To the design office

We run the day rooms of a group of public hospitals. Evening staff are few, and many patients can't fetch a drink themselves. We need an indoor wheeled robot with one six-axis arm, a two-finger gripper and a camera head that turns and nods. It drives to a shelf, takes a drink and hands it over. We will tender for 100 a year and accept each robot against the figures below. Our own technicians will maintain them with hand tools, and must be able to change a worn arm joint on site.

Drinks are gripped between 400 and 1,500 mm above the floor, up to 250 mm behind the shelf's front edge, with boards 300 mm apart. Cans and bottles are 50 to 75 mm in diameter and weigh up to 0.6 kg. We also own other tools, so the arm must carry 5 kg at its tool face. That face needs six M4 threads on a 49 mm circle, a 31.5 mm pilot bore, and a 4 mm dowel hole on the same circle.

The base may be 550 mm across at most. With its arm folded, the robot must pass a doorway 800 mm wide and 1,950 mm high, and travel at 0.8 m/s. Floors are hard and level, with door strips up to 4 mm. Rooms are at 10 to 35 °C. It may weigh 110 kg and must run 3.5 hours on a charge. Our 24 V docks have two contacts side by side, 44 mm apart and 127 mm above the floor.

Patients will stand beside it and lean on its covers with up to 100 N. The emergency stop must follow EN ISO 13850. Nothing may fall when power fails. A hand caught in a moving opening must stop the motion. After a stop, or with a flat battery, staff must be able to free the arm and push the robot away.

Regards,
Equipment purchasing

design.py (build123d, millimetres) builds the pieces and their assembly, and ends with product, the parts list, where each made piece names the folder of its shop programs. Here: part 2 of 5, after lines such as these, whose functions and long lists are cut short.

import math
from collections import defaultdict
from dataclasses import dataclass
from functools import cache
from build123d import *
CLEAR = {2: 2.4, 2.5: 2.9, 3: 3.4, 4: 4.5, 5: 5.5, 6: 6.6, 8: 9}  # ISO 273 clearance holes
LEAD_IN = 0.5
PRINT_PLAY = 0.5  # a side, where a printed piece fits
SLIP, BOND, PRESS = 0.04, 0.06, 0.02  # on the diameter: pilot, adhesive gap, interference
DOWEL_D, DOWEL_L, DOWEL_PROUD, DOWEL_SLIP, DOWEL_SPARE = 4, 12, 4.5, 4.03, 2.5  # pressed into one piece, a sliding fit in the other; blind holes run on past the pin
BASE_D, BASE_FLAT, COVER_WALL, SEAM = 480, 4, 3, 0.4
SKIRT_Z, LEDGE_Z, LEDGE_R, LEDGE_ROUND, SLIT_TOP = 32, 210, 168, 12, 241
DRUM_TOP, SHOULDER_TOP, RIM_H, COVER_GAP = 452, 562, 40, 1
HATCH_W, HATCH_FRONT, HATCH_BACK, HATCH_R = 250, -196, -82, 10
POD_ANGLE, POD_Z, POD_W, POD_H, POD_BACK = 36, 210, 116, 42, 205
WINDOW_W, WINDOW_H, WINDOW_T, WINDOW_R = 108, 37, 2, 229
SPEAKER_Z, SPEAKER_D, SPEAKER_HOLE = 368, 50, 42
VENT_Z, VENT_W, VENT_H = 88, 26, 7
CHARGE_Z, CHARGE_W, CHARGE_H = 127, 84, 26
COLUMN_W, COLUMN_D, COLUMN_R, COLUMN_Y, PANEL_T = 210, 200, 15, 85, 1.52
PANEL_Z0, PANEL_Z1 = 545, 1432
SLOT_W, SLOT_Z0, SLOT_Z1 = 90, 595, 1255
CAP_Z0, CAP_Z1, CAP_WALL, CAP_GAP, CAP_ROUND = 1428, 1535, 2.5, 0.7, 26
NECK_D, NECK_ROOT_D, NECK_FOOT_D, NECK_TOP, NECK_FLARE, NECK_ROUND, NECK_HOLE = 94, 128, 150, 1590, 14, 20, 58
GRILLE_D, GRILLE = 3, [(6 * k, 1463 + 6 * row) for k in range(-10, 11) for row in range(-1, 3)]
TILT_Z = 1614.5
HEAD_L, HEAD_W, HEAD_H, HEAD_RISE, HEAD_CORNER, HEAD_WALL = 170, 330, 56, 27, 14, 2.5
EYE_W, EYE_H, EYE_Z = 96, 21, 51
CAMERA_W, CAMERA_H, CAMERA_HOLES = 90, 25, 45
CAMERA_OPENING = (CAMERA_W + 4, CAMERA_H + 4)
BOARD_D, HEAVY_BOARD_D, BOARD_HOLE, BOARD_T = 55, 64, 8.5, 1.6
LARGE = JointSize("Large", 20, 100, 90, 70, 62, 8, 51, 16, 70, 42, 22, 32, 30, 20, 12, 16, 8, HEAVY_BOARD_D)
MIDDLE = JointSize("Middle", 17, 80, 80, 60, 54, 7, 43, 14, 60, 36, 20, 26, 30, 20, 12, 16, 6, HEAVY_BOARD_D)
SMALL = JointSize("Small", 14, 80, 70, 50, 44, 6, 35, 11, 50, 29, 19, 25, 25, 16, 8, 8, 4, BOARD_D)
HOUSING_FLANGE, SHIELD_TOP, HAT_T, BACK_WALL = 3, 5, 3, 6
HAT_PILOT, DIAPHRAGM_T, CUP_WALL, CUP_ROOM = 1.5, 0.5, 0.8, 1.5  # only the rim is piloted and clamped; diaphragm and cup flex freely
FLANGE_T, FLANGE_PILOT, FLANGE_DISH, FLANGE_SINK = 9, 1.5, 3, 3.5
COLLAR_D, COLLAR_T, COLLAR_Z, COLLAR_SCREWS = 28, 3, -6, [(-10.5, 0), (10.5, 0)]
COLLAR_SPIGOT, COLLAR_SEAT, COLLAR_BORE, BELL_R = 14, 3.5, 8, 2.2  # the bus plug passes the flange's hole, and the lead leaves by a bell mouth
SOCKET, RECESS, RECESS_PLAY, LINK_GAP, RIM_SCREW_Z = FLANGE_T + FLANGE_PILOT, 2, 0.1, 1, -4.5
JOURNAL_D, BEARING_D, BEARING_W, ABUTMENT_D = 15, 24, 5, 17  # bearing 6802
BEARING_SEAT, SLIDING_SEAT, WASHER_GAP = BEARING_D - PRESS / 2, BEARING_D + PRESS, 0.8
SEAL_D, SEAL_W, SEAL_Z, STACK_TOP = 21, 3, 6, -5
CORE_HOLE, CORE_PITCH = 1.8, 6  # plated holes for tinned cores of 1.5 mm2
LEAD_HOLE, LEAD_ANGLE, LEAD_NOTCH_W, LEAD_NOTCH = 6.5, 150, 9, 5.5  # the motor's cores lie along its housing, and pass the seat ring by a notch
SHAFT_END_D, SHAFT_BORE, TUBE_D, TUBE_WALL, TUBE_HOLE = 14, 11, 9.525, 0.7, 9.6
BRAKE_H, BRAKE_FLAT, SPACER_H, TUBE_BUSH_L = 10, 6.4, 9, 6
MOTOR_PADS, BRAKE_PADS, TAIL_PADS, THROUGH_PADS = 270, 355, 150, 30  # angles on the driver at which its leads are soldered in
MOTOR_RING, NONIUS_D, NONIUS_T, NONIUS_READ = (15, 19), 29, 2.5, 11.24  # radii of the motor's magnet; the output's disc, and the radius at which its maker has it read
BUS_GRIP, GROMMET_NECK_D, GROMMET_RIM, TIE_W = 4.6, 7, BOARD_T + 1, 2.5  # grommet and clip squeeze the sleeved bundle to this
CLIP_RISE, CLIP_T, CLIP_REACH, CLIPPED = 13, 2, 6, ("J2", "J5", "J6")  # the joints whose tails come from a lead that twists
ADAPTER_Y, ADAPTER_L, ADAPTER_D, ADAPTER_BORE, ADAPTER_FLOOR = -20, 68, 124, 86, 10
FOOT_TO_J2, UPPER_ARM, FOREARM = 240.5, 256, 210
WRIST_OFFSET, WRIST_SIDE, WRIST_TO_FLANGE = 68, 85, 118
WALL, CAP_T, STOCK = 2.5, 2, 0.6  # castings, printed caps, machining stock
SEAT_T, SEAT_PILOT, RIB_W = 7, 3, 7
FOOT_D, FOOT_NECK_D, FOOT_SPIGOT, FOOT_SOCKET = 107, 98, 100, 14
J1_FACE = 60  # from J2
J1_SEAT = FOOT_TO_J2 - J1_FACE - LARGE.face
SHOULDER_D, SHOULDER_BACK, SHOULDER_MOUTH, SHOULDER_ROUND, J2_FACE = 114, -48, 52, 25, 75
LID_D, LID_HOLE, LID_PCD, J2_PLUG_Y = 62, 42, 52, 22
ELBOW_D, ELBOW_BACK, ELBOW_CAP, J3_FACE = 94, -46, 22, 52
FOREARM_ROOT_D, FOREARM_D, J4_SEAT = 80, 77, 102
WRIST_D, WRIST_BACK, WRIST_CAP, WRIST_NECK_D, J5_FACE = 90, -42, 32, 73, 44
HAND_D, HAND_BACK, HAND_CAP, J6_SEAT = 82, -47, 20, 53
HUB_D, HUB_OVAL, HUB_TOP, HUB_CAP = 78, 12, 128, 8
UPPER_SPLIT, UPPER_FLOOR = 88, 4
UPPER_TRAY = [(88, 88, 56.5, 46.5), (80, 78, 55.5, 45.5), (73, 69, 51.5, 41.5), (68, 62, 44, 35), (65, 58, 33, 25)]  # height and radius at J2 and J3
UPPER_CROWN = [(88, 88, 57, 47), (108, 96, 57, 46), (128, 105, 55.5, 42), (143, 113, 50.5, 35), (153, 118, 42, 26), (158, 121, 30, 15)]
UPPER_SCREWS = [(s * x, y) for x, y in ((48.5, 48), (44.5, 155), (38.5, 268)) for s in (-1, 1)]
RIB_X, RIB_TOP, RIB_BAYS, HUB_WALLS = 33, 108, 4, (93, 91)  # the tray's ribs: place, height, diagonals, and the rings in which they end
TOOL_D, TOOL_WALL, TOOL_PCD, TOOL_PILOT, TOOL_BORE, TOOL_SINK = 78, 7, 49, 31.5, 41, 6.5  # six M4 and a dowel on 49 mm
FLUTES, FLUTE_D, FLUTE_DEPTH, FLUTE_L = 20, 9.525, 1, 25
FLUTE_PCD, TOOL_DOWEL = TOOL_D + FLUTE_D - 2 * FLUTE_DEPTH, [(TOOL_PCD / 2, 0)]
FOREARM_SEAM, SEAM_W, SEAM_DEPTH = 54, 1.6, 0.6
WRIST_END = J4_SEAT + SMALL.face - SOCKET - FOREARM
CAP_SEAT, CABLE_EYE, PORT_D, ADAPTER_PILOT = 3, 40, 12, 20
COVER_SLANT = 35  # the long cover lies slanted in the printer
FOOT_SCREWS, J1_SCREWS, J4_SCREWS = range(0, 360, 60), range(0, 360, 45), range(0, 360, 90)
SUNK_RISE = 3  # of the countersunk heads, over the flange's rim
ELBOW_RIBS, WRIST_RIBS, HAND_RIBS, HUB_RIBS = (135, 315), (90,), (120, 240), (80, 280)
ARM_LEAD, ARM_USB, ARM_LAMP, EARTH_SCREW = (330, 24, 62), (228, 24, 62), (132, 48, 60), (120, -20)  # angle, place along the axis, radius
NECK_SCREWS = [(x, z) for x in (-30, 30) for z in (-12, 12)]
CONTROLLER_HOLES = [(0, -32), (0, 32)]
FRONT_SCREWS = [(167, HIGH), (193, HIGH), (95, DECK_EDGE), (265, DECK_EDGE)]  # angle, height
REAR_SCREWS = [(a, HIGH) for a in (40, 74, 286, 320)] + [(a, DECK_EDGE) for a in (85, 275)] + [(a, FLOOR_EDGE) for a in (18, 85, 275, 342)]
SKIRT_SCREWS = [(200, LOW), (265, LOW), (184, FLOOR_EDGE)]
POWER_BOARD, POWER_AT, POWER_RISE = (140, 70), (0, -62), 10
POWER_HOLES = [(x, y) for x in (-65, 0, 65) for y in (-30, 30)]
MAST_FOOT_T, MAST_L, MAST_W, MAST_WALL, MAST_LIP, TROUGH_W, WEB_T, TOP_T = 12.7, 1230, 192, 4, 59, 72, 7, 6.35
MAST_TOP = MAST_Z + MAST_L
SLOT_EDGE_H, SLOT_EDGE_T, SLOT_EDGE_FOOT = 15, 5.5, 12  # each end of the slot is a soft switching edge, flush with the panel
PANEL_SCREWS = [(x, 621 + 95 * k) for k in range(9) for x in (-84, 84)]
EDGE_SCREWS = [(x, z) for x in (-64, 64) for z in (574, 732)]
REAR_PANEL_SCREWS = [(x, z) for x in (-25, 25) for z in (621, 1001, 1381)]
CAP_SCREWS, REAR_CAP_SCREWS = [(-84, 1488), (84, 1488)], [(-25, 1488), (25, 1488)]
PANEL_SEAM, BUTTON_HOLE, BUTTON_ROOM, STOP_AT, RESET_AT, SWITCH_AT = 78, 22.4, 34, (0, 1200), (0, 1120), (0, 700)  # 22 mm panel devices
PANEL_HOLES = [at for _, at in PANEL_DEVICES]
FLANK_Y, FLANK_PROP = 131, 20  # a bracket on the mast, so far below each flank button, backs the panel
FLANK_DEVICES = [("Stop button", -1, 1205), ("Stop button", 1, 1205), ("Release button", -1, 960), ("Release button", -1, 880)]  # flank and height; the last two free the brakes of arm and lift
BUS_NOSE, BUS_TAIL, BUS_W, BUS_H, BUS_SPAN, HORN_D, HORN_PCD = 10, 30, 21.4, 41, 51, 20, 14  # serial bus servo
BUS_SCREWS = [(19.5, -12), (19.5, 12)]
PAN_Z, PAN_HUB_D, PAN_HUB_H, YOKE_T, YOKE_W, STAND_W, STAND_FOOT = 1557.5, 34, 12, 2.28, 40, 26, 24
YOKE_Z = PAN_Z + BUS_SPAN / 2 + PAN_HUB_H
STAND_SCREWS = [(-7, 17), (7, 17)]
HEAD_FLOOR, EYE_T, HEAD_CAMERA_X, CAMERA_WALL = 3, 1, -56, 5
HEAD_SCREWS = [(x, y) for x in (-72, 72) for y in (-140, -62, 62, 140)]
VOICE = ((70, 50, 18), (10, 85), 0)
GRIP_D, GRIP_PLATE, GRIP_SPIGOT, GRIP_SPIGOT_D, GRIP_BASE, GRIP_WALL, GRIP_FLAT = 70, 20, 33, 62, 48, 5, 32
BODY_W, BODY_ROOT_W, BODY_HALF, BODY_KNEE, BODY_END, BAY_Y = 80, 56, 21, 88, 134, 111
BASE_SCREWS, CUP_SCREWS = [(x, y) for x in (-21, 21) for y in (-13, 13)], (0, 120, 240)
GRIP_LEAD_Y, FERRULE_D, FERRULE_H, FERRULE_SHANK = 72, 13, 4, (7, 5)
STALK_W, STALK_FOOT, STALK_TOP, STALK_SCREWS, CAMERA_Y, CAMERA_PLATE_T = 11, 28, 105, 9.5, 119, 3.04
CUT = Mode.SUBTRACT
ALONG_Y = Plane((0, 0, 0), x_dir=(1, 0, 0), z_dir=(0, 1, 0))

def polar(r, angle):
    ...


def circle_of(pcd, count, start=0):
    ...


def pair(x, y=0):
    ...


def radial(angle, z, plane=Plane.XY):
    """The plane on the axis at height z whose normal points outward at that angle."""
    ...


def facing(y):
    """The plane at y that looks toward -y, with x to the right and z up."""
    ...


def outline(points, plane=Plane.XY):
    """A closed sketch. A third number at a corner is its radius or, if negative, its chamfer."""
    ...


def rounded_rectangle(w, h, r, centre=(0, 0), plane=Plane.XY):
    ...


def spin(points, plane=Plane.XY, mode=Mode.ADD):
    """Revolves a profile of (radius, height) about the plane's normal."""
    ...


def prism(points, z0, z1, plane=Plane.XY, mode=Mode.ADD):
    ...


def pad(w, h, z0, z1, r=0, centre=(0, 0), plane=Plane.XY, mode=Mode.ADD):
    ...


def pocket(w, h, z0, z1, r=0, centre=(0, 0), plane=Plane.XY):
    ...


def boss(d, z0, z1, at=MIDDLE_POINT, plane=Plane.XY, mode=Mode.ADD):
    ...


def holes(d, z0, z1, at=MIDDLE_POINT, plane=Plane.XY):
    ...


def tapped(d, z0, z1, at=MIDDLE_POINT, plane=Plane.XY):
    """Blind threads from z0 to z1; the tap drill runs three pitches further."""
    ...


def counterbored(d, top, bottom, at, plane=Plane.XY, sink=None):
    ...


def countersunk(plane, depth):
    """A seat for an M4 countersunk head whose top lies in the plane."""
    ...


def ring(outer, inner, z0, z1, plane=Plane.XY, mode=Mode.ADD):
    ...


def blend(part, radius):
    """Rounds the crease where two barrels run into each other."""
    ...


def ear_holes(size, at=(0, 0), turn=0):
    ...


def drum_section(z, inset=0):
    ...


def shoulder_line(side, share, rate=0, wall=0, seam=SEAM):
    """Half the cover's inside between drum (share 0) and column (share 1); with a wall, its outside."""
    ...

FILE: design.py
def shoulder_rows():
    """Height, share and its rate: the rim rounds over into a straight slope."""
    full = 1 / (SHOULDER_TOP - DRUM_TOP - RIM_H / 2)
    for z in range(DRUM_TOP, SHOULDER_TOP + 1, 10):
        rim = min(z - DRUM_TOP, RIM_H)
        yield z, full * (z - DRUM_TOP - rim + rim ** 2 / (2 * RIM_H)), full * rim / RIM_H


def on_drum(angle, z):
    """The plane that touches the drum's outside at that angle and height."""
    x, y = polar(1, angle)
    centre = Pos(math.copysign(BASE_FLAT / 2, x), math.copysign(BASE_FLAT / 2, y))
    return Plane(centre * radial(angle, z).offset((BASE_D - BASE_FLAT) / 2).location)


@cache
def formed_shell(side, z0):
    sections = [outline(shoulder_line(side, share) + shoulder_line(side, share, rate, COVER_WALL)[::-1], Plane.XY.offset(z)) for z, share, rate in shoulder_rows()]
    with BuildPart() as shell:
        loft(sections)
        extrude(sections[0], DRUM_TOP - z0, dir=(0, 0, -1))
    return shell.part


def half_cover(side, z0, screws):
    add(formed_shell(side, z0))
    pocket(COLUMN_W + 2 * COVER_GAP, COLUMN_D + 2 * COVER_GAP, DRUM_TOP, SHOULDER_TOP + 1, COLUMN_R + COVER_GAP, (0, COLUMN_Y))
    pocket(HATCH_W, HATCH_BACK - HATCH_FRONT, DRUM_TOP, SHOULDER_TOP, HATCH_R, (0, (HATCH_FRONT + HATCH_BACK) / 2))
    holes(SPEAKER_HOLE, -10, 10, [(0, SPEAKER_Z)], facing(-BASE_D / 2))
    for angle, z in screws:
        holes(CLEAR[4], -COVER_WALL - 1, 1, plane=on_drum(angle, z))


def make_front_cover():
    with BuildPart() as part:
        half_cover(-1, SLIT_TOP, FRONT_SCREWS)
    return part.part


def make_rear_cover():
    with BuildPart() as part:
        half_cover(1, SKIRT_Z, REAR_SCREWS)
        pocket(2 * VENT_W, VENT_H, -10, 10, VENT_H / 2, (0, VENT_Z), facing(-BASE_D / 2))
        pocket(CHARGE_W, CHARGE_H, BASE_D / 2 - 15, BASE_D / 2 + 1, 5, (0, CHARGE_Z), Plane.YZ)
        pocket(*CAMERA_OPENING, BASE_D / 2 - 15, BASE_D / 2 + 1, 5, (0, POD_Z), Plane.YZ)
    return part.part


def pod_plane():
    return on_drum(180 + POD_ANGLE, POD_Z).offset(-BASE_D / 2)


@cache
def make_near_skirt():
    pod = pod_plane()
    with BuildPart() as room:
        extrude(drum_section(SKIRT_Z, inset=COVER_WALL), LEDGE_Z - COVER_WALL - SKIRT_Z)
        fillet(room.edges().group_by(Axis.Z)[-1], LEDGE_ROUND - COVER_WALL)
    with BuildPart() as housing:
        pad(POD_W, POD_H, POD_BACK, BASE_D / 2 + 5, POD_H / 2, plane=pod)
        extrude(drum_section(SKIRT_Z, inset=-1), SLIT_TOP, mode=Mode.INTERSECT)
    with BuildPart() as part:
        extrude(drum_section(SKIRT_Z), LEDGE_Z - SKIRT_Z)
        fillet(part.edges().group_by(Axis.Z)[-1], LEDGE_ROUND)
        add(room.part, mode=CUT)
        holes(2 * LEDGE_R, SKIRT_Z, LEDGE_Z)
        pad(BASE_D, BASE_D, 0, SLIT_TOP, centre=(-BASE_D / 2 - SEAM, -BASE_D / 2 - SEAM), mode=Mode.INTERSECT)
        add(housing.part)
        pocket(WINDOW_W + 2 * PRINT_PLAY, WINDOW_H + 2 * PRINT_PLAY, WINDOW_R, BASE_D, WINDOW_H, plane=pod)
        pocket(*CAMERA_OPENING, LEDGE_R - 20, WINDOW_R, 5, plane=pod)
        for angle, z in SKIRT_SCREWS:
            holes(CLEAR[4], -COVER_WALL - 1, 1, plane=on_drum(angle, z))
    return part.part


def make_far_skirt():
    with BuildPart() as part:
        mirror(make_near_skirt(), Plane.XZ)
    return part.part


def make_sensor_window():
    with BuildPart() as part:
        pad(WINDOW_W, WINDOW_H, 0, WINDOW_T, WINDOW_H / 2)
    return part.part


# ================================================================ column covers (origin on the column's axis)
def casing(y0, y1, z0=PANEL_Z0, z1=PANEL_Z1):
    pad(COLUMN_W, COLUMN_D, PANEL_Z0, PANEL_Z1, COLUMN_R)
    pocket(COLUMN_W - 2 * PANEL_T, COLUMN_D - 2 * PANEL_T, PANEL_Z0, PANEL_Z1, COLUMN_R - PANEL_T)
    pad(COLUMN_W + 2, y1 - y0, z0, z1, centre=(0, (y0 + y1) / 2), mode=Mode.INTERSECT)


def make_front_panel():
    face = facing(-COLUMN_D / 2)
    with BuildPart() as part:
        casing(-COLUMN_D, PANEL_SEAM - SEAM)
        pocket(SLOT_W, SLOT_Z1 - SLOT_Z0 + 2 * SLOT_EDGE_H, -PANEL_T, 0, 2, (0, (SLOT_Z0 + SLOT_Z1) / 2), face)
        holes(CLEAR[3], -PANEL_T, 0, PANEL_SCREWS + EDGE_SCREWS, face)
        for _, side, z in FLANK_DEVICES:
            holes(BUTTON_HOLE, side * COLUMN_W / 2, side * (COLUMN_W / 2 - PANEL_T), [(FLANK_Y - COLUMN_Y, z)], Plane.YZ)
    return part.part


def make_rear_panel():
    face = facing(COLUMN_D / 2)
    with BuildPart() as part:
        casing(PANEL_SEAM, COLUMN_D, SHOULDER_TOP + COVER_GAP, CAP_Z0 - COVER_GAP)  # it comes off by itself
        holes(CLEAR[3], 0, PANEL_T, REAR_PANEL_SCREWS, face)
        holes(BUTTON_HOLE, 0, PANEL_T, PANEL_HOLES, face)
    return part.part


def cap_skin(wall=0):
    grow = CAP_GAP + CAP_WALL - wall
    top = CAP_Z1 - wall
    sections = []
    for angle in range(0, 91, 15):
        out, rise = polar(CAP_ROUND - wall, angle)
        inset = CAP_ROUND - wall - out
        sections.append(rounded_rectangle(COLUMN_W + 2 * (grow - inset), COLUMN_D + 2 * (grow - inset), COLUMN_R + grow, plane=Plane.XY.offset(CAP_Z1 - CAP_ROUND + rise)))
    with BuildPart() as skin:
        loft(sections)
        extrude(sections[0], CAP_Z0 - CAP_Z1 + CAP_ROUND)
        spin([(0, top - 1), (NECK_FOOT_D / 2, top - 1), (NECK_FOOT_D / 2, top), (NECK_ROOT_D / 2 - 0.7 * wall, top, NECK_FLARE + wall), (NECK_D / 2 - 0.7 * wall, NECK_TOP - wall, NECK_ROUND - wall), (0, NECK_TOP - wall)])
    return skin.part


def make_column_cap():
    with BuildPart() as part:
        add(cap_skin())
        add(cap_skin(CAP_WALL), mode=CUT)
        holes(NECK_HOLE, CAP_Z1, NECK_TOP)
        holes(GRILLE_D, -COLUMN_W / 2, -COLUMN_W, GRILLE, Plane.YZ)
        for side, points in ((1, CAP_SCREWS), (-1, REAR_CAP_SCREWS)):
            face = facing(-side * COLUMN_D / 2)
            boss(9, -side * PANEL_T, side * (CAP_GAP + 1), points, face)
            holes(CLEAR[3], -5, 5, points, face)
    return part.part


# ================================================================ head (origin on the tilt axis, looking along -x)
def head_plan(inset=0):
    x, y, corner = HEAD_L / 2 - inset, HEAD_W / 2 - inset, HEAD_CORNER - 0.6 * inset
    return [(i * a, k * b, 6 - inset) for i, k in ((1, 1), (-1, 1), (-1, -1), (1, -1)) for a, b in ((x, y - corner), (x - corner, y))[::i * k]]


EYE = Plane((-HEAD_L / 2, 0, EYE_Z), x_dir=(0, -1, 0), z_dir=(-1, 0, 0))


def make_head_shell():
    top = HEAD_RISE + HEAD_H
    with BuildPart() as part:
        prism(head_plan(), HEAD_RISE, top)
        fillet(part.edges().group_by(Axis.Z)[-1], 3)
        prism(head_plan(HEAD_WALL), HEAD_RISE, top - HEAD_WALL, mode=CUT)
        boss(9, HEAD_RISE + HEAD_FLOOR, top - HEAD_WALL, HEAD_SCREWS)
        holes(4.1, HEAD_RISE + HEAD_FLOOR, HEAD_RISE + HEAD_FLOOR + 8, HEAD_SCREWS)
        pocket(EYE_W + 2 * PRINT_PLAY, EYE_H + 2 * PRINT_PLAY, -EYE_T, 0, EYE_H, plane=EYE)
        pocket(EYE_W - 6, EYE_H - 6, -HEAD_WALL, 0, EYE_H, plane=EYE)
    return part.part


def make_head_window():
    with BuildPart() as part:
        pad(EYE_W, EYE_H, 0, EYE_T, EYE_H / 2)
    return part.part


def make_head_floor():
    top = HEAD_RISE + HEAD_FLOOR
    with BuildPart() as part:
        prism(head_plan(HEAD_WALL + PRINT_PLAY), HEAD_RISE, top)
        pad(BUS_W + 7, BUS_H - 2, BUS_SCREWS[0][0] - 5, BUS_TAIL + 4, 1)  # saddle of the tilt servo
        pad(BUS_W + 7, BUS_H + 8, HEAD_RISE, BUS_TAIL + 4, 1)
        for x in (-38, 50):
            pad(HEAD_FLOOR, HEAD_W - 50, top, top + 8, centre=(x, 0))
        pocket(BUS_W + PRINT_PLAY, BUS_H + 2 * PRINT_PLAY, 0, BUS_TAIL + PRINT_PLAY)
        holes(CLEAR[3], -20, 20, [(y, z) for z, y in BUS_SCREWS], Plane.YZ)
        pad(CAMERA_WALL, CAMERA_HOLES + 12, top, EYE_Z + 7, centre=(HEAD_CAMERA_X + CAMERA_WALL / 2, 0))
        holes(CLEAR[3], HEAD_CAMERA_X, HEAD_CAMERA_X + CAMERA_WALL, pair(CAMERA_HOLES / 2, EYE_Z), Plane.YZ)
        boss(9, top, top + 9, ear_holes(*VOICE))
        holes(4.1, top + 1, top + 9, ear_holes(*VOICE))
        holes(16, HEAD_RISE, BUS_TAIL + 4, [(28, 0), (0, 0)])
        holes(CLEAR[3], HEAD_RISE, top, HEAD_SCREWS)
    return part.part


def bent(line, t, z0, z1, plane):
    """A strip of sheet along a line of square corners, which is its middle; the inside radius is t."""
    sides = []
    for hand in (1, -1):
        side = []
        for k, point in enumerate(map(Vector, line)):
            legs = [(Vector(b) - Vector(a)).normalized() for a, b in zip(line[max(k - 1, 0):k + 1], line[max(k, 1):k + 2])]
            spot = point + sum((Vector(-leg.Y, leg.X) for leg in legs), Vector()) * (hand * t / 2)
            side.append((spot.X, spot.Y) + ((t if legs[0].cross(legs[1]).Z * hand > 0 else 2 * t,) if len(legs) == 2 else ()))
        sides += side[::hand]
    prism(sides, z0, z1, plane)


def make_tilt_bracket():
    y, axis = (BUS_SPAN + YOKE_T) / 2, TILT_Z - YOKE_Z
    with BuildPart() as part:
        bent([(-y, axis + 12), (-y, YOKE_T / 2), (y, YOKE_T / 2), (y, axis + 12)], YOKE_T, -YOKE_W / 2, YOKE_W / 2, Plane.YZ)
        fillet(part.edges().filter_by(Axis.Y).group_by(Axis.Z)[-1], 14)
        holes(CLEAR[2.5], 0, YOKE_T, circle_of(HORN_PCD, 4, 45))
        holes(CLEAR[2.5], -BUS_SPAN, BUS_SPAN, circle_of(HORN_PCD, 4, 45), Plane((0, 0, axis), x_dir=(1, 0, 0), z_dir=(0, -1, 0)))
    return part.part


def make_pan_hub():
    with BuildPart() as part:
        spin([(3, 0), (PAN_HUB_D / 2, 0, -LEAD_IN), (PAN_HUB_D / 2, PAN_HUB_H, -LEAD_IN), (3, PAN_HUB_H)])
        holes(CLEAR[2.5], 0, PAN_HUB_H, circle_of(HORN_PCD, 4, 45))
    return part.part


def make_servo_stand():
    rise = PAN_Z - MAST_TOP - TOP_T
    with BuildPart() as part:
        bent([(YOKE_T / 2, rise + 17), (YOKE_T / 2, YOKE_T / 2), (STAND_FOOT, YOKE_T / 2)], YOKE_T, -STAND_W / 2, STAND_W / 2, Plane.YZ)
        fillet(part.edges().filter_by(Axis.Y).group_by(Axis.Z)[-1], 8)
        holes(CLEAR[3], 0, YOKE_T, STAND_SCREWS)
        holes(CLEAR[3], -YOKE_T, 0, [(0, rise + z) for _, z in BUS_SCREWS], Plane.XZ)
    return part.part


# ================================================================ joint cartridges
def motor_housing(j):
    """The locating bearing goes in from behind, and the brake's face clamps its outer ring on the shoulder."""
    rim, bore, seat = (j.d - SLIP) / 2, (j.stator_d + BOND) / 2, j.back + BEARING_W - PRESS
    with BuildPart() as part:
        spin([(BEARING_SEAT / 2, j.back, -0.3), (j.housing_d / 2, j.back, -LEAD_IN), (j.housing_d / 2, 0), (rim, 0, -0.3), (rim, HOUSING_FLANGE), (bore, HOUSING_FLANGE, -LEAD_IN), (bore, j.stack_z),
              (bore - 1, j.stack_z), (bore - 1, -j.motor_h), (SEAL_D / 2, -j.motor_h), (SEAL_D / 2, seat), (BEARING_SEAT / 2, seat)])
        holes(CLEAR[3], 0, HOUSING_FLANGE, j.mount_holes)
        holes(2.5, j.back, -j.motor_h, j.board_holes)
        holes(LEAD_HOLE, bore - 3, j.housing_d / 2, plane=radial(LEAD_ANGLE, 3.5 - j.motor_h))
    return part.part


def bearing_shield(j):
    rim, pilot, nose = (j.d - SLIP) / 2, j.hat_r - SLIP / 2, j.flex_d / 2 - CUP_WALL - CUP_ROOM
    step, top = SHIELD_TOP + HAT_PILOT, SEAL_Z + SEAL_W
    with BuildPart() as part:
        spin([(SLIDING_SEAT / 2, 0, -0.3), (j.stator_d / 2, 0, -LEAD_IN), (j.stator_d / 2, HOUSING_FLANGE), (rim, HOUSING_FLANGE), (rim, SHIELD_TOP), (pilot, SHIELD_TOP), (pilot, step, -0.3), (nose, step),
              (nose, top, -LEAD_IN), (SEAL_D / 2, top, -0.3), (SEAL_D / 2, BEARING_W + WASHER_GAP), (SLIDING_SEAT / 2, BEARING_W + WASHER_GAP)])
        holes(CLEAR[3], HOUSING_FLANGE, SHIELD_TOP, j.mount_holes)
    return part.part


def motor_shaft(j, stock=0):
    end, journal, abutment, seat = (SHAFT_END_D + 2 * PRESS) / 2 + stock, (JOURNAL_D + PRESS / 2) / 2 + stock, ABUTMENT_D / 2, j.rotor_seat / 2
    top, collar = j.flange_z - 1, 2 - j.motor_h
    with BuildPart() as part:
        spin([(SHAFT_BORE / 2, j.shaft_z, -0.3), (end, j.shaft_z, -0.3), (end, j.back), (journal, j.back, -0.2), (journal, j.back + BEARING_W), (abutment, j.back + BEARING_W), (abutment, collar), (seat + 1, collar), (seat + 1, j.stack_z),
              (seat, j.stack_z), (seat, -2, -LEAD_IN), (abutment, -2), (abutment, 0), (journal, 0), (journal, j.wave_z, -0.2), (end, j.wave_z), (end, top, -0.3), (SHAFT_BORE / 2, top, -0.3)])
        pocket(2, SHAFT_END_D, j.shaft_z, j.back - 1, centre=(BRAKE_FLAT + 1, 0))  # drives the brake disc
    return part.part


def output_flange(j, rim_screws=()):
    """Its face is z = 0."""
    rim, pilot, dish = (j.d - SLIP) / 2, (j.spline_d + SLIP) / 2, j.spline_pcd / 2 - 6
    with BuildPart() as part:
        spin([(COLLAR_SPIGOT / 2, COLLAR_Z, -0.3), (dish, COLLAR_Z), (dish, -FLANGE_T), (pilot, -FLANGE_T), (pilot, -SOCKET, -0.3), (rim, -SOCKET, -0.3), (rim, 0, -0.3), (dish, 0, -LEAD_IN), (dish, -FLANGE_DISH), (COLLAR_SPIGOT / 2, -FLANGE_DISH)])
        counterbored(3, 0, -FLANGE_T, j.spline_holes)
        holes(4, 0, -SOCKET, j.link_holes)
        holes(CLEAR[2.5], 0, COLLAR_Z, COLLAR_SCREWS)
        holes(DOWEL_D - PRESS, 0, -SOCKET, j.dowels)
        for angle in rim_screws:
            tapped(4, rim, rim - 8.2, plane=radial(angle, RIM_SCREW_Z))
    return part.part


def centre_tube(j):
    with BuildPart() as part:
        ring(TUBE_D, TUBE_D - 2 * TUBE_WALL, j.tube_z, j.face + COLLAR_Z - COLLAR_T + COLLAR_SEAT)
    return part.part


def stator(j):
    with BuildPart() as part:
        spin([(j.rotor_d / 2 + 0.5, j.stack_z), (j.stator_d / 2, j.stack_z, -0.3), (j.stator_d / 2, STACK_TOP), (j.rotor_d / 2 + 0.5, STACK_TOP)])
        for angle in range(0, 360, 30):
            pad((j.stator_d - j.rotor_d) / 2 - 4, j.rotor_d / 4.5, j.stack_z - 4, STACK_TOP + 4, 2, ((j.stator_d + j.rotor_d) / 4 - 0.5, 0), Plane(Rot(0, 0, angle)))  # coils
    return part.part


def rotor(j):
    bore = (j.rotor_seat + BOND) / 2
    with BuildPart() as part:
        spin([(bore, j.stack_z, -LEAD_IN), (j.rotor_d / 2, j.stack_z), (j.rotor_d / 2, STACK_TOP), (bore, STACK_TOP)])
    return part.part


def flexspline(j):
    cup, hat = j.flex_d / 2, SHIELD_TOP + HAT_T
    with BuildPart() as part:
        spin([(cup - CUP_WALL, hat - DIAPHRAGM_T), (j.hat_r, hat - DIAPHRAGM_T), (j.hat_r, SHIELD_TOP, -0.3), (j.d / 2, SHIELD_TOP), (j.d / 2, hat), (cup, hat), (cup, j.flange_z - 0.5), (cup - CUP_WALL, j.flange_z - 0.5)])
        holes(CLEAR[3], SHIELD_TOP, hat, j.mount_holes)
    return part.part


def raceway(j, gap):
    r, middle = j.hat_r + gap, SHIELD_TOP + HAT_T + j.bearing_h / 2
    return r, [(r, middle - 2), (r + 2, middle), (r, middle + 2)]


def outer_race(j):
    (r, vee), low = raceway(j, 0.03), SHIELD_TOP + HAT_T
    with BuildPart() as part:
        spin([(r, low), *vee, (r, low + j.bearing_h), (j.d / 2, low + j.bearing_h), (j.d / 2, low)])
        holes(CLEAR[3], low, low + j.bearing_h, j.mount_holes)
    return part.part


def inner_race(j):
    (r, vee), low, bore = raceway(j, 0), j.spline_z - j.bearing_h, j.flex_d / 2 + 1.5
    with BuildPart() as part:
        spin([(r, low), *vee, (r, j.spline_z), (bore, j.spline_z), (bore, low)])
        holes(3, j.spline_z, j.spline_z - 9, j.spline_holes)
    return part.part


def circular_spline(j):
    bore = j.flex_d / 2 + 0.05
    with BuildPart() as part:
        spin([(bore, j.spline_z), (j.spline_d / 2, j.spline_z), (j.spline_d / 2, j.flange_z, -0.3), (bore, j.flange_z)])
        holes(CLEAR[3], j.spline_z, j.flange_z, j.spline_holes)
    return part.part


def wave_generator(j):
    bore, rim, top = SHAFT_END_D / 2, j.flex_d / 2 - 0.85, j.flange_z - 1
    with BuildPart() as part:
        spin([(bore, j.wave_z, -0.3), (bore + 3, j.wave_z), (bore + 3, j.spline_z), (rim, j.spline_z), (rim, top), (bore, top)])
    return part.part


def brake_body(j):
    """Its face on the motor housing is z = 0."""
    with BuildPart() as part:
        ring(j.brake_d, SEAL_D, -BRAKE_H, 0)
        holes(j.brake_d - 14, -3.1, -1.4)
        holes(CLEAR[2.5], -BRAKE_H, 0, j.board_holes)
    return part.part


def brake_disc(j):
    """Its hub sits on the shaft's flat, between the bearing's inner ring and the encoder ring."""
    bore = SHAFT_END_D + 0.15
    with BuildPart() as part:
        ring(ABUTMENT_D, bore, -BRAKE_H, 0)
        ring(j.brake_d - 15, bore, -3, -1.5)
        pad(1, SHAFT_END_D / 2, -BRAKE_H, -1.5, centre=(BRAKE_FLAT + 0.6, 0))
    return part.part


def make_motor_encoder_ring():
    """The magnet lies outside a steel cup, which screens the output's disc inside it."""
    bore, (inner, outer) = SHAFT_END_D / 2 + PRESS + BOND / 2, MOTOR_RING
    with BuildPart() as part:
        spin([(bore, 0, -0.3), (9.5, 0), (9.5, -1), (outer, -1), (outer, -7), (inner, -7), (inner, -2.5), (9.5, -2.5), (9.5, -4), (bore, -4)])
    return part.part


def make_board_grommet():
    r, bore, neck, top = BOARD_HOLE / 2, BUS_GRIP / 2, GROMMET_NECK_D / 2, GROMMET_RIM + TIE_W + 0.5
    with BuildPart() as part:
        spin([(bore, -1, 0.8), (r + 0.8, -1), (r + 0.8, 0), (r, 0), (r, BOARD_T), (r + 1, BOARD_T), (r + 1, GROMMET_RIM, 0.5), (neck, GROMMET_RIM), (neck, top), (bore, top, 0.8)])
    return part.part


def make_cable_tie():
    with BuildPart() as part:
        ring(GROMMET_NECK_D + 1.6, GROMMET_NECK_D - 0.4, 0, TIE_W)
        pad(3.5, 3, 0, TIE_W + 1.5, 0.5, (0, -GROMMET_NECK_D / 2 - 1.6))
    return part.part


def make_lead_clip():
    """A P-clip: its screw is on the z axis, and the lead runs along x."""
    eye = [(-CLIP_REACH, CLIP_T / 2)]
    with BuildPart() as part:
        prism([(3, 3, 2.5), (-3, 3, 2.5), (-3, -CLIP_REACH), (3, -CLIP_REACH)], 0, CLIP_T)
        boss(BUS_GRIP + CLIP_T, -3, 3, eye, Plane.YZ)
        holes(BUS_GRIP, -3, 3, eye, Plane.YZ)
        holes(CLEAR[2.5], 0, CLIP_T)
    return part.part


def make_wave_washer():
    with BuildPart() as part:
        spin([(10.6, WASHER_GAP - 0.1), (11.8, -0.1), (11.8, 0.1), (10.6, WASHER_GAP + 0.1)])
    return part.part


def make_tube_bush():
    r = SHAFT_BORE / 2 + PRESS
    with BuildPart() as part:
        spin([(TUBE_HOLE / 2 + 0.05, 0), (r, 0), (r, TUBE_BUSH_L, -0.3), (TUBE_HOLE / 2 + 0.05, TUBE_BUSH_L)])
    return part.part


def make_tube_collar():
    spigot, top = (COLLAR_SPIGOT - SLIP) / 2, COLLAR_T - COLLAR_Z - FLANGE_DISH
    with BuildPart() as part:
        spin([(TUBE_HOLE / 2, 0, -0.3), (COLLAR_D / 2, 0, -0.3), (COLLAR_D / 2, COLLAR_T), (spigot, COLLAR_T), (spigot, top, -0.3), (COLLAR_BORE / 2, top, BELL_R), (COLLAR_BORE / 2, COLLAR_SEAT), (TUBE_HOLE / 2, COLLAR_SEAT)])
        holes(2.5, 0, COLLAR_T, COLLAR_SCREWS)
    return part.part


def sleeve(outer, inner, length):
    with BuildPart() as part:
        ring(outer, inner, 0, length)
    return part.part


def make_large_motor_housing():
    return motor_housing(LARGE)


def make_large_bearing_shield():
    return bearing_shield(LARGE)


def make_large_motor_shaft():
    return motor_shaft(LARGE)


def make_large_output_flange():
    return output_flange(LARGE, J1_SCREWS)


def make_large_centre_tube():
    return centre_tube(LARGE)


def make_middle_motor_housing():
    return motor_housing(MIDDLE)


def make_middle_bearing_shield():
    return bearing_shield(MIDDLE)


def make_middle_motor_shaft():
    return motor_shaft(MIDDLE)


def make_middle_output_flange():
    return output_flange(MIDDLE)


def make_middle_centre_tube():
    return centre_tube(MIDDLE)


def make_small_motor_housing():
    return motor_housing(SMALL)


def make_small_bearing_shield():
    return bearing_shield(SMALL)


def make_small_motor_shaft():
    return motor_shaft(SMALL)


def make_small_output_flange():
    return output_flange(SMALL, J4_SCREWS)


def make_small_centre_tube():
    return centre_tube(SMALL)


def driver_board(j, *more_cores):
    with BuildPart() as part:
        ring(j.board_d, BOARD_HOLE, 0, BOARD_T)
        holes(2.7, 0, BOARD_T, j.board_holes)
        for angle, count in ((TAIL_PADS, 2), (THROUGH_PADS, 2), *more_cores):
            holes(CORE_HOLE, 0, BOARD_T, [(j.pad_r, CORE_PITCH * (k - (count - 1) / 2)) for k in range(count)], Plane(Rot(0, 0, angle)))
    return part.part


def make_heavy_joint_driver():
    return driver_board(LARGE, (MOTOR_PADS, 3))


def make_joint_driver():
    return driver_board(SMALL)


def make_power_board():
    with BuildPart() as part:
        pad(*POWER_BOARD, 0, BOARD_T)
        holes(3.2, 0, BOARD_T, POWER_HOLES)
    return part.part


# ================================================================ arm links
# In each link z is the axis of its barrel and y runs along the arm. The foundry supplies the castings in temper T6.
def machine_seat(j, plane):
    """The cartridge's seat: pilot bore, shoulder and threads."""
    holes(j.d, 0, SEAT_PILOT, plane=plane)
    tapped(3, 0, -9, j.mount_holes, plane)


def machine_socket(d, depth, plane):
    """A bore from the plane up to a shoulder."""
    spin([(0, -STOCK), (d, -STOCK), (d, 0), (d / 2, 0, -LEAD_IN), (d / 2, depth), (0, depth)], plane, CUT)


def machine_output_socket(j, plane, angles):
    """It takes an output flange: two dowels carry the torque, and countersunk screws hold it on its shoulder without play."""
    machine_socket(j.d, SOCKET, plane)
    holes(DOWEL_SLIP, SOCKET, SOCKET + DOWEL_PROUD + DOWEL_SPARE, j.dowels, plane)
    for angle in angles:
        countersunk(sunk_head(j, plane, angle), SUNK_RISE + 1)


def sunk_head(j, plane, angle):
    return radial(angle, SOCKET + RIM_SCREW_Z, plane).offset(j.d / 2 + SUNK_RISE)


def machine_recess(j, z, plane=Plane.XY):
    """The pilot recess and holes by which a link lies on an output flange."""
    r = (j.d + RECESS_PLAY) / 2
    spin([(0, z - RECESS), (r + LEAD_IN, z - RECESS), (r, z - RECESS + LEAD_IN), (r, z), (0, z)], plane, CUT)
    holes(CLEAR[4], z, z + UPPER_FLOOR, j.link_holes, plane)
    holes(DOWEL_SLIP, z, z + UPPER_FLOOR, j.dowels, plane)


def cast_pilot(j, seat):
    """The pilot bore as cast, with stock on it and its lead-in."""
    r, top = j.d / 2 - STOCK, seat + SEAT_PILOT
    return [(r, seat + STOCK, LEAD_IN), (r, top - LEAD_IN - STOCK), (j.d / 2 + LEAD_IN, top)]


def front_core(j, d, seat, mouth, plane=Plane.XY):
    """The room for the reducer, and the opening in the seat ring with its notch for the motor's cores."""
    throat = j.housing_d / 2 + 1
    with BuildPart() as core:
        spin([(0, seat - SEAT_T), (throat, seat - SEAT_T), (throat, seat + STOCK), *cast_pilot(j, seat), (d / 2 - WALL, seat + SEAT_PILOT + 1, 1), (d / 2 - WALL, mouth), (0, mouth)], plane)
        pad(2 * LEAD_NOTCH, LEAD_NOTCH_W, seat - SEAT_T, seat + STOCK, 2, (j.housing_d / 2, 0), Plane(plane.location * Rot(0, 0, LEAD_ANGLE)))
    return core.part


def leave_ribs(inner, z0, z1, angles, plane=Plane.XY, width=RIB_W):
    """Grooves in a core, which leave screw ribs along the wall."""
    for angle in angles:
        pocket(40, width, z0, z1, width / 2, (inner + 20, 0), Plane(plane.location * Rot(0, 0, angle)))


def rear_core(j, d, seat, back, angles, plane=Plane.XY):
    with BuildPart() as core:
        spin([(0, back), (d / 2 - WALL, back), (d / 2 - WALL, seat - SEAT_T, 1.5), (0, seat - SEAT_T)], plane)
        leave_ribs(j.pcd / 2 - RIB_W / 2 + 0.5, back, seat, angles, plane)
    return core.part


def cap_screws(j, angles):
    return [polar(j.pcd / 2 + 0.5, a) for a in angles]

def make_arm_adapter():
    top = ADAPTER_L + FOOT_SOCKET - 0.5
    spigot = (FOOT_SPIGOT - SLIP) / 2
    with BuildPart() as part:
        spin([(ADAPTER_PILOT / 2, 0, -LEAD_IN), (ADAPTER_D / 2, 0, 4), (ADAPTER_D / 2, 34, 110), (FOOT_D / 2, ADAPTER_L), (spigot, ADAPTER_L), (spigot, top, -LEAD_IN), (ADAPTER_BORE / 2, top, -LEAD_IN), (ADAPTER_BORE / 2, ADAPTER_FLOOR), (ADAPTER_PILOT / 2, ADAPTER_FLOOR)])
        holes(CLEAR[6], 0, ADAPTER_FLOOR, NECK_SCREWS)
        for angle in FOOT_SCREWS:
            holes(5, ADAPTER_BORE / 2 - 1, FOOT_SPIGOT / 2, plane=radial(angle, ADAPTER_L + FOOT_SOCKET / 2))
        for angle, z, _ in (ARM_LEAD, ARM_USB, ARM_LAMP):
            holes(PORT_D, ADAPTER_BORE / 2 - 2, ADAPTER_D / 2, plane=radial(angle, z))
        holes(3, 0, ADAPTER_FLOOR, CONTROLLER_HOLES)
    return part.part


def foot_cores():
    with BuildPart() as rear:
        spin([(0, -STOCK), (FOOT_SPIGOT / 2 - STOCK, -STOCK), (FOOT_SPIGOT / 2 - STOCK, 45), (FOOT_NECK_D / 2 - WALL, J1_SEAT - SEAT_T, 1.5), (0, J1_SEAT - SEAT_T)])
    return {"+Z": front_core(LARGE, FOOT_NECK_D, J1_SEAT, J1_SEAT + LARGE.mouth), "-Z": rear.part}


def foot_skin():
    with BuildPart() as skin:
        spin([(0, -STOCK), (FOOT_D / 2, -STOCK), (FOOT_D / 2, FOOT_SOCKET + 4), (FOOT_NECK_D / 2, J1_SEAT - SEAT_T), (FOOT_NECK_D / 2, J1_SEAT + LARGE.mouth), (0, J1_SEAT + LARGE.mouth)])
    return skin.part


def make_arm_foot():
    with BuildPart() as part:
        add(foot_skin())
        add(list(foot_cores().values()), mode=CUT)
        machine_seat(LARGE, Plane.XY.offset(J1_SEAT))
        machine_socket(FOOT_SPIGOT, FOOT_SOCKET, Plane.XY)
        for angle in FOOT_SCREWS:
            holes(CLEAR[5], FOOT_SPIGOT / 2 - 2, FOOT_D / 2 + 2, plane=radial(angle, FOOT_SOCKET / 2))
    return part.part


def stub_core(j, end, root_d, barrel):
    """The hollow of the branch that takes the output flange of the joint before."""
    with BuildPart() as core:
        spin([(0, end - STOCK), (j.d / 2 - 1, end - STOCK), (j.d / 2 - 1, end + SOCKET + 2), (root_d / 2, -5), (0, -5)], ALONG_Y)
        leave_ribs(j.d / 2 - 6 - DOWEL_D, end + SOCKET - STOCK, 0, j.dowel_angles, ALONG_Y, 2 * DOWEL_D)
        add(barrel, mode=CUT)
    return core.part


def barrel(d, z0, z1, radius=0):
    with BuildPart() as body:
        spin([(0, z0), (d / 2, z0, radius) if radius else (d / 2, z0), (d / 2, z1), (0, z1)])
    return body.part


@cache
def shoulder_skin():
    end = -J1_FACE - SOCKET - STOCK
    with BuildPart() as skin:
        add(barrel(SHOULDER_D, SHOULDER_BACK, SHOULDER_MOUTH, SHOULDER_ROUND))
        spin([(0, end), (FOOT_NECK_D / 2, end), (FOOT_NECK_D / 2 - 8, 0), (0, 0)], ALONG_Y)
        blend(skin, 5)
    return skin.part


def shoulder_cores():
    seat, j = J2_FACE - LARGE.face, LARGE
    room = barrel(SHOULDER_D - 2 * WALL, SHOULDER_BACK + 4, SHOULDER_MOUTH, SHOULDER_ROUND - 3)
    with BuildPart() as core:
        add(room)
        leave_ribs(j.pcd / 2 - RIB_W / 2, SHOULDER_BACK, seat + SEAT_PILOT, j.mount_angles)
        spin([(0, seat + STOCK), *cast_pilot(j, seat), (0, seat + SEAT_PILOT)])
    return {"+Z": core.part, "-Z": barrel(LID_HOLE, SHOULDER_BACK, SHOULDER_BACK + 4), "-Y": stub_core(j, -J1_FACE - SOCKET, FOOT_NECK_D - 21, room)}


def make_shoulder():
    with BuildPart() as part:
        add(shoulder_skin())
        for core in shoulder_cores().values():
            add(core, mode=CUT)
        machine_seat(LARGE, Plane.XY.offset(J2_FACE - LARGE.face))
        machine_output_socket(LARGE, ALONG_Y.offset(-J1_FACE - SOCKET), J1_SCREWS)
        holes(3, SHOULDER_BACK, SHOULDER_BACK + 4, circle_of(LID_PCD, 3, 90))
        tapped(4, SHOULDER_D / 2, SHOULDER_D / 2 - 7, plane=radial(*EARTH_SCREW))
    return part.part


def make_shoulder_lid():
    with BuildPart() as part:
        spin([(0, -4.5), (LID_D / 2, -4.5, 4), (LID_D / 2, 0), (LID_HOLE / 2 - PRINT_PLAY, 0), (LID_HOLE / 2 - PRINT_PLAY, 3, -LEAD_IN), (LID_HOLE / 2 - 2, 3), (LID_HOLE / 2 - 2, -2.5), (0, -2.5)])
        counterbored(3, -4.5, 0, circle_of(LID_PCD, 3, 90), sink=2.5)
    return part.part


def egg(z2, z3, r2, r3):
    """The upper arm's outline round J2 and J3, on a plane that leans from height z2 to z3."""
    plane = Plane((0, 0, z2), x_dir=(1, 0, 0), z_dir=(0, z2 - z3, UPPER_ARM))
    span = math.hypot(UPPER_ARM, z2 - z3)
    lean = math.degrees(math.asin((r2 - r3) / span))
    (ax, ay), (bx, by) = polar(r2, lean), polar(r3, lean)
    with BuildSketch(plane) as sketch:
        with BuildLine():
            ThreePointArc((-ax, ay), (0, -r2), (ax, ay))
            Line((ax, ay), (bx, span + by))
            ThreePointArc((bx, span + by), (0, span + r3), (-bx, span + by))
            Line((-bx, span + by), (-ax, ay))
        make_face()
    return sketch.sketch


@cache
def upper_arm_loft(side, wall=0):
    """The crown (side 1) or the tray (side -1) of the upper arm; with a wall, the room inside it."""
    rows = UPPER_CROWN if side > 0 else UPPER_TRAY
    sections = []
    for k, (z2, z3, r2, r3) in enumerate(rows):
        inset, drop = polar(wall, 85 * (k / (len(rows) - 1)) ** 1.5)
        sections.append(egg(z2 - side * drop, z3 - side * drop, r2 - inset, r3 - inset))
    with BuildPart() as body:
        loft(sections)
    return body.part


def rib_nodes():
    """Even steps along the two long ribs in turn, from one hub's ring to the other's."""
    start, end = (math.sqrt((d / 2 - WALL / 2) ** 2 - RIB_X ** 2) for d in HUB_WALLS)
    return [(RIB_X * (-1) ** k, start + (UPPER_ARM - end - start) * k / RIB_BAYS) for k in range(RIB_BAYS + 1)]


@cache
def upper_arm_ribs(z0):
    """A ring round each hub, two long ribs and a zigzag between them: a deep lattice that takes bending and twist"""
    hubs = list(zip(((0, 0), (0, UPPER_ARM)), HUB_WALLS))
    (_, start), *between, (_, end) = rib_nodes()
    nodes = [(0, (HUB_WALLS[0] - WALL) / 2), *between, (0, UPPER_ARM - (HUB_WALLS[1] - WALL) / 2)]
    with BuildPart() as ribs:
        with BuildSketch(Plane.XY.offset(z0)) as lattice:
            for a, b in [*zip(nodes, nodes[1:]), *(((x, start), (x, end)) for x in (-RIB_X, RIB_X))]:
                SlotCenterPoint((Vector(a) + Vector(b)) / 2, a, WALL)
            for at, d in hubs:
                with Locations(at):
                    Circle(d / 2)
                    Circle(d / 2 - WALL, mode=CUT)
            fillet([v for bay in lattice.face().inner_wires() if len(bay.edges()) > 2 for v in bay.vertices()], 0.8)
        extrude(amount=RIB_TOP - z0)
        prism([(end, RIB_TOP), (end + 20, UPPER_SPLIT), (2 * UPPER_ARM, UPPER_SPLIT), (2 * UPPER_ARM, RIB_TOP)], -SHOULDER_D, SHOULDER_D, Plane.YZ, CUT)
    return ribs.part


@cache
def upper_arm_skin():
    with BuildPart() as skin:
        add(upper_arm_loft(-1))
        boss(SHOULDER_D, SHOULDER_MOUTH + LINK_GAP, UPPER_SPLIT)
        boss(ELBOW_D, J3_FACE - RECESS, UPPER_SPLIT, [(0, UPPER_ARM)])
        add(upper_arm_ribs(UPPER_SPLIT))
    return skin.part


def upper_arm_cores():
    with BuildPart() as inside:
        add(upper_arm_loft(-1, WALL))
        holes(SHOULDER_D, 0, J2_FACE + UPPER_FLOOR)
        boss(ELBOW_D - 2 * WALL - 2, J3_FACE + UPPER_FLOOR, UPPER_SPLIT, [(0, UPPER_ARM)])
        boss(CABLE_EYE, J3_FACE - STOCK, J3_FACE + UPPER_FLOOR, [(0, UPPER_ARM)])
        boss(CABLE_EYE + 10, J2_FACE - STOCK, J2_FACE + UPPER_FLOOR)
        for x, y in UPPER_SCREWS:
            pocket(20, 8, 0, UPPER_SPLIT, 4, (x + math.copysign(6, x), y))
        add(upper_arm_ribs(0), mode=CUT)
    with BuildPart() as hubs:
        boss(SHOULDER_D - 2 * WALL, SHOULDER_MOUTH + LINK_GAP, J2_FACE - RECESS)
        boss(LARGE.d - 2 * STOCK, J2_FACE - RECESS, J2_FACE - STOCK)
        boss(MIDDLE.d - 2 * STOCK, J3_FACE - RECESS, J3_FACE - STOCK, [(0, UPPER_ARM)])
    return {"+Z": inside.part, "-Z": hubs.part}


def make_upper_arm():
    with BuildPart() as part:
        add(upper_arm_skin())
        for core in upper_arm_cores().values():
            add(core, mode=CUT)
        machine_recess(LARGE, J2_FACE)
        machine_recess(MIDDLE, J3_FACE, Plane((0, UPPER_ARM, 0)))
        tapped(3, UPPER_SPLIT, UPPER_SPLIT - 6, UPPER_SCREWS)
    return part.part


def make_upper_arm_cover():
    with BuildPart() as room:
        add(upper_arm_loft(1, CAP_T))
        for x, y in UPPER_SCREWS:
            pocket(22, 10, UPPER_SPLIT, 170, 5, (x + math.copysign(6, x), y))
    with BuildPart() as shell:
        add(upper_arm_loft(1))
        add(room.part, mode=CUT)
        counterbored(3, 170, UPPER_SPLIT, UPPER_SCREWS, sink=170 - UPPER_SPLIT - CAP_SEAT)
    with BuildPart() as part:
        add(shell.part, rotation=(0, 0, COVER_SLANT))
    return part.part


@cache
def elbow_skin():
    top = J4_SEAT + SMALL.mouth
    with BuildPart() as skin:
        add(barrel(ELBOW_D, ELBOW_BACK, J3_FACE - RECESS - LINK_GAP))
        spin([(0, 0), (FOREARM_ROOT_D / 2, 0), (FOREARM_D / 2, top), (0, top)], ALONG_Y)
        blend(skin, 4)
        r = (FOREARM_ROOT_D + (FOREARM_D - FOREARM_ROOT_D) * FOREARM_SEAM / top) / 2
        spin([(r - SEAM_DEPTH, FOREARM_SEAM), (r + SEAM_DEPTH, FOREARM_SEAM - SEAM_W), (r + SEAM_DEPTH, FOREARM_SEAM + SEAM_W)], ALONG_Y, CUT)
    return skin.part


def elbow_cores():
    seat, top = J3_FACE - MIDDLE.face, J4_SEAT + SMALL.mouth
    with BuildPart() as forearm:
        boss(FOREARM_D - 2 * WALL, 5, top, plane=ALONG_Y)
        leave_ribs(SMALL.pcd / 2 - RIB_W / 2, 0, J4_SEAT + SEAT_PILOT, SMALL.mount_angles, ALONG_Y)
        spin([(0, J4_SEAT + STOCK), *cast_pilot(SMALL, J4_SEAT), (0, J4_SEAT + SEAT_PILOT)], ALONG_Y)
        holes(ELBOW_D - 2 * WALL, ELBOW_BACK, J3_FACE)
    return {"+Z": front_core(MIDDLE, ELBOW_D, seat, J3_FACE - RECESS - LINK_GAP), "-Z": rear_core(MIDDLE, ELBOW_D, seat, ELBOW_BACK, ELBOW_RIBS), "+Y": forearm.part}


def make_elbow():
    with BuildPart() as part:
        add(elbow_skin())
        for core in elbow_cores().values():
            add(core, mode=CUT)
        machine_seat(MIDDLE, Plane.XY.offset(J3_FACE - MIDDLE.face))
        machine_seat(SMALL, ALONG_Y.offset(J4_SEAT))
        tapped(3, ELBOW_BACK, ELBOW_BACK + 6, cap_screws(MIDDLE, ELBOW_RIBS))
    return part.part


def joint_cap(j, d, depth, radius, angles):
    """A domed cap below z = 0, with a lip that enters the barrel and sunk screws."""
    r, lip = d / 2, d / 2 - WALL - PRINT_PLAY
    with BuildPart() as room:
        spin([(0, CAP_T - depth), (r - CAP_T, CAP_T - depth, radius - CAP_T), (r - CAP_T, -1.5), (lip - 1.5, -1.5), (lip - 1.5, 3), (0, 3)])
        for angle in angles:
            pocket(30, 10, -depth, 0, 5, (j.pcd / 2 + 10.5, 0), Plane(Rot(0, 0, angle)))
    with BuildPart() as part:
        spin([(0, -depth), (r, -depth, radius), (r, 0), (lip, 0), (lip, 3, -LEAD_IN), (0, 3)])
        add(room.part, mode=CUT)
        for angle in angles:
            pocket(30, 12, 0, 3, 0, (r - 5, 0), Plane(Rot(0, 0, angle)))
        counterbored(3, -depth, 0, cap_screws(j, angles), sink=depth - CAP_SEAT)
    return part.part


def make_elbow_cap():
    return joint_cap(MIDDLE, ELBOW_D, ELBOW_CAP, ELBOW_CAP - 2, ELBOW_RIBS)


@cache
def wrist_skin():
    with BuildPart() as skin:
        add(barrel(WRIST_D, WRIST_BACK, J5_FACE - RECESS - LINK_GAP))
        spin([(0, WRIST_END - STOCK), (FOREARM_D / 2, WRIST_END - STOCK), (WRIST_NECK_D / 2 - 1, 0), (0, 0)], ALONG_Y)
        blend(skin, 3)
    return skin.part


def wrist_cores():
    seat = J5_FACE - SMALL.face
    return {"+Z": front_core(SMALL, WRIST_D, seat, J5_FACE - RECESS - LINK_GAP), "-Z": rear_core(SMALL, WRIST_D, seat, WRIST_BACK, WRIST_RIBS),
            "-Y": stub_core(SMALL, WRIST_END, WRIST_NECK_D - 2 * WALL - 2, barrel(WRIST_D - 2 * WALL, WRIST_BACK, J5_FACE))}


def make_wrist():
    with BuildPart() as part:
        add(wrist_skin())
        for core in wrist_cores().values():
            add(core, mode=CUT)
        machine_seat(SMALL, Plane.XY.offset(J5_FACE - SMALL.face))
        machine_output_socket(SMALL, ALONG_Y.offset(WRIST_END), J4_SCREWS)
        tapped(3, WRIST_BACK, WRIST_BACK + 6, cap_screws(SMALL, WRIST_RIBS))
    return part.part


def make_wrist_cap():
    return joint_cap(SMALL, WRIST_D, WRIST_CAP, WRIST_CAP - 2, WRIST_RIBS)


TOOL_AXIS = Plane((-WRIST_OFFSET, 0, WRIST_SIDE), x_dir=(1, 0, 0), z_dir=(0, 1, 0))


def hub_oval(inset, z0, z1, mode=Mode.ADD):
    d = HUB_D - 2 * inset
    pad(d + HUB_OVAL, d, z0, z1, d / 2, (-HUB_OVAL / 2, 0), mode=mode)


@cache
def hand_skin():
    with BuildPart() as skin:
        spin([(0, HAND_BACK), (HAND_D / 2, HAND_BACK), (HAND_D / 2, J6_SEAT + SMALL.mouth), (0, J6_SEAT + SMALL.mouth)], Plane(TOOL_AXIS.location * Rot(0, 0, 180)))
        hub_oval(0, J5_FACE - RECESS, HUB_TOP)
        fillet([e for e in skin.edges(Select.LAST) if J5_FACE < e.bounding_box().min.Z and e.bounding_box().max.Z < HUB_TOP - 1 and e.bounding_box().max.Y < HUB_D / 2 + 1 and e.bounding_box().min.Y > -HUB_D / 2 - 1], 5)
    return skin.part


def hand_cores():
    rear = rear_core(SMALL, HAND_D, J6_SEAT, HAND_BACK, HAND_RIBS, TOOL_AXIS)
    with BuildPart() as hub:
        hub_oval(WALL, J5_FACE + UPPER_FLOOR, HUB_TOP)
        leave_ribs(SMALL.pcd / 2 - RIB_W / 2 + 0.5, J5_FACE, HUB_TOP, HUB_RIBS)
        boss(CABLE_EYE - 10, J5_FACE - STOCK, J5_FACE + UPPER_FLOOR)
    return {"+Y": front_core(SMALL, HAND_D, J6_SEAT, J6_SEAT + SMALL.mouth, TOOL_AXIS), "-Y": rear, "+Z": hub.part, "-Z": barrel(SMALL.d - 2 * STOCK, J5_FACE - RECESS, J5_FACE - STOCK)}


def make_hand():
    with BuildPart() as part:
        add(hand_skin())
        for core in hand_cores().values():
            add(core, mode=CUT)
        machine_seat(SMALL, TOOL_AXIS.offset(J6_SEAT))
        machine_recess(SMALL, J5_FACE)
        tapped(3, HAND_BACK, HAND_BACK + 6, cap_screws(SMALL, HAND_RIBS), TOOL_AXIS)
        tapped(3, HUB_TOP, HUB_TOP - 6, cap_screws(SMALL, HUB_RIBS))
    return part.part


def make_hand_cap():
    return joint_cap(SMALL, HAND_D, HAND_CAP, HAND_CAP - 4, HAND_RIBS)


def make_hub_cap():
    with BuildPart() as room:
        hub_oval(WALL + 2, -3, HUB_CAP - CAP_T)
        for angle in HUB_RIBS:
            pocket(30, 10, 0, HUB_CAP, 5, (SMALL.pcd / 2 + 10.5, 0), Plane(Rot(0, 0, angle)))
    with BuildPart() as part:
        hub_oval(0, 0, HUB_CAP)
        fillet(part.edges().group_by(Axis.Z)[-1], HUB_CAP - 2)
        hub_oval(WALL + PRINT_PLAY, -3, 0)
        add(room.part, mode=CUT)
        for angle in HUB_RIBS:
            pocket(30, 12, -3, 0, 0, (HUB_D / 2 - 5, 0), Plane(Rot(0, 0, angle)))
        counterbored(3, HUB_CAP, 0, cap_screws(SMALL, HUB_RIBS), sink=HUB_CAP - CAP_SEAT)
    return part.part


def make_tool_flange():
    """It is bolted to the face of J6's output, and its skirt covers that flange."""
    seat, bore = J6_SEAT + SMALL.face - WRIST_TO_FLANGE, SMALL.d / 2
    start = seat - SOCKET
    with BuildPart() as part:
        spin([(bore, start, -LEAD_IN), (TOOL_D / 2, start, -LEAD_IN), (TOOL_D / 2, 0, -1.5), (TOOL_PILOT / 2, 0, -LEAD_IN), (TOOL_PILOT / 2, -TOOL_WALL), (TOOL_BORE / 2, -TOOL_WALL), (TOOL_BORE / 2, seat, -LEAD_IN), (bore, seat)])
        holes(FLUTE_D, 0, -FLUTE_L, circle_of(FLUTE_PCD, FLUTES))
        counterbored(4, 0, seat, SMALL.link_holes, sink=TOOL_SINK)
        holes(DOWEL_SLIP, seat, seat + DOWEL_PROUD + DOWEL_SPARE, SMALL.dowels)
        tapped(4, 0, -8, circle_of(TOOL_PCD, 6, 30))
        holes(DOWEL_SLIP, 0, -DOWEL_PROUD - DOWEL_SPARE, TOOL_DOWEL)
    return part.part


# ================================================================ gripper and wrist camera
CUP_SCREW_Z = (GRIP_PLATE + GRIP_SPIGOT) / 2


def make_gripper_plate():
    pilot, spigot = (TOOL_PILOT - SLIP) / 2, (GRIP_SPIGOT_D - SLIP) / 2
    with BuildPart() as part:
        spin([(12, -3), (pilot, -3, -LEAD_IN), (pilot, 0), (GRIP_D / 2, 0, -1), (GRIP_D / 2, GRIP_PLATE), (spigot, GRIP_PLATE), (spigot, GRIP_SPIGOT, -LEAD_IN), (18.5, GRIP_SPIGOT), (18.5, 4), (12, 4)])
        pocket(GRIP_D, 10, 0, GRIP_PLATE, centre=(0, GRIP_FLAT + 5))
        counterbored(4, GRIP_SPIGOT, 0, circle_of(TOOL_PCD, 6, 30), sink=GRIP_SPIGOT - 10)
        holes(DOWEL_D - PRESS, 0, DOWEL_L - DOWEL_PROUD + DOWEL_SPARE, TOOL_DOWEL)
        for angle in CUP_SCREWS:
            tapped(4, spigot, spigot - 7.5, plane=radial(angle, CUP_SCREW_Z))
        tapped(3, 0, 7, pair(STALK_SCREWS, GRIP_PLATE / 2), facing(GRIP_FLAT))
    return part.part


def make_gripper_cup():
    bore, floor = GRIP_SPIGOT_D / 2, GRIP_BASE - GRIP_WALL
    with BuildPart() as part:
        spin([(bore, GRIP_PLATE, -LEAD_IN), (GRIP_D / 2, GRIP_PLATE), (GRIP_D / 2, GRIP_BASE, -2), (11, GRIP_BASE), (11, floor), (bore, floor)])
        holes(CLEAR[3], floor, GRIP_BASE, BASE_SCREWS)
        for angle in CUP_SCREWS:
            holes(CLEAR[4], bore - 2, GRIP_D / 2, plane=radial(angle, CUP_SCREW_Z))
    return part.part


def lead_outlet(side=1):
    """Where the motor's lead leaves the slanted flank; x points out of it."""
    slope = (BODY_W - BODY_ROOT_W) / 2 / (BODY_KNEE - GRIP_BASE)
    return Plane((side * (BODY_ROOT_W / 2 + slope * (GRIP_LEAD_Y - GRIP_BASE)), GRIP_LEAD_Y, 0), x_dir=(side, -slope, 0), z_dir=(0, 0, 1))
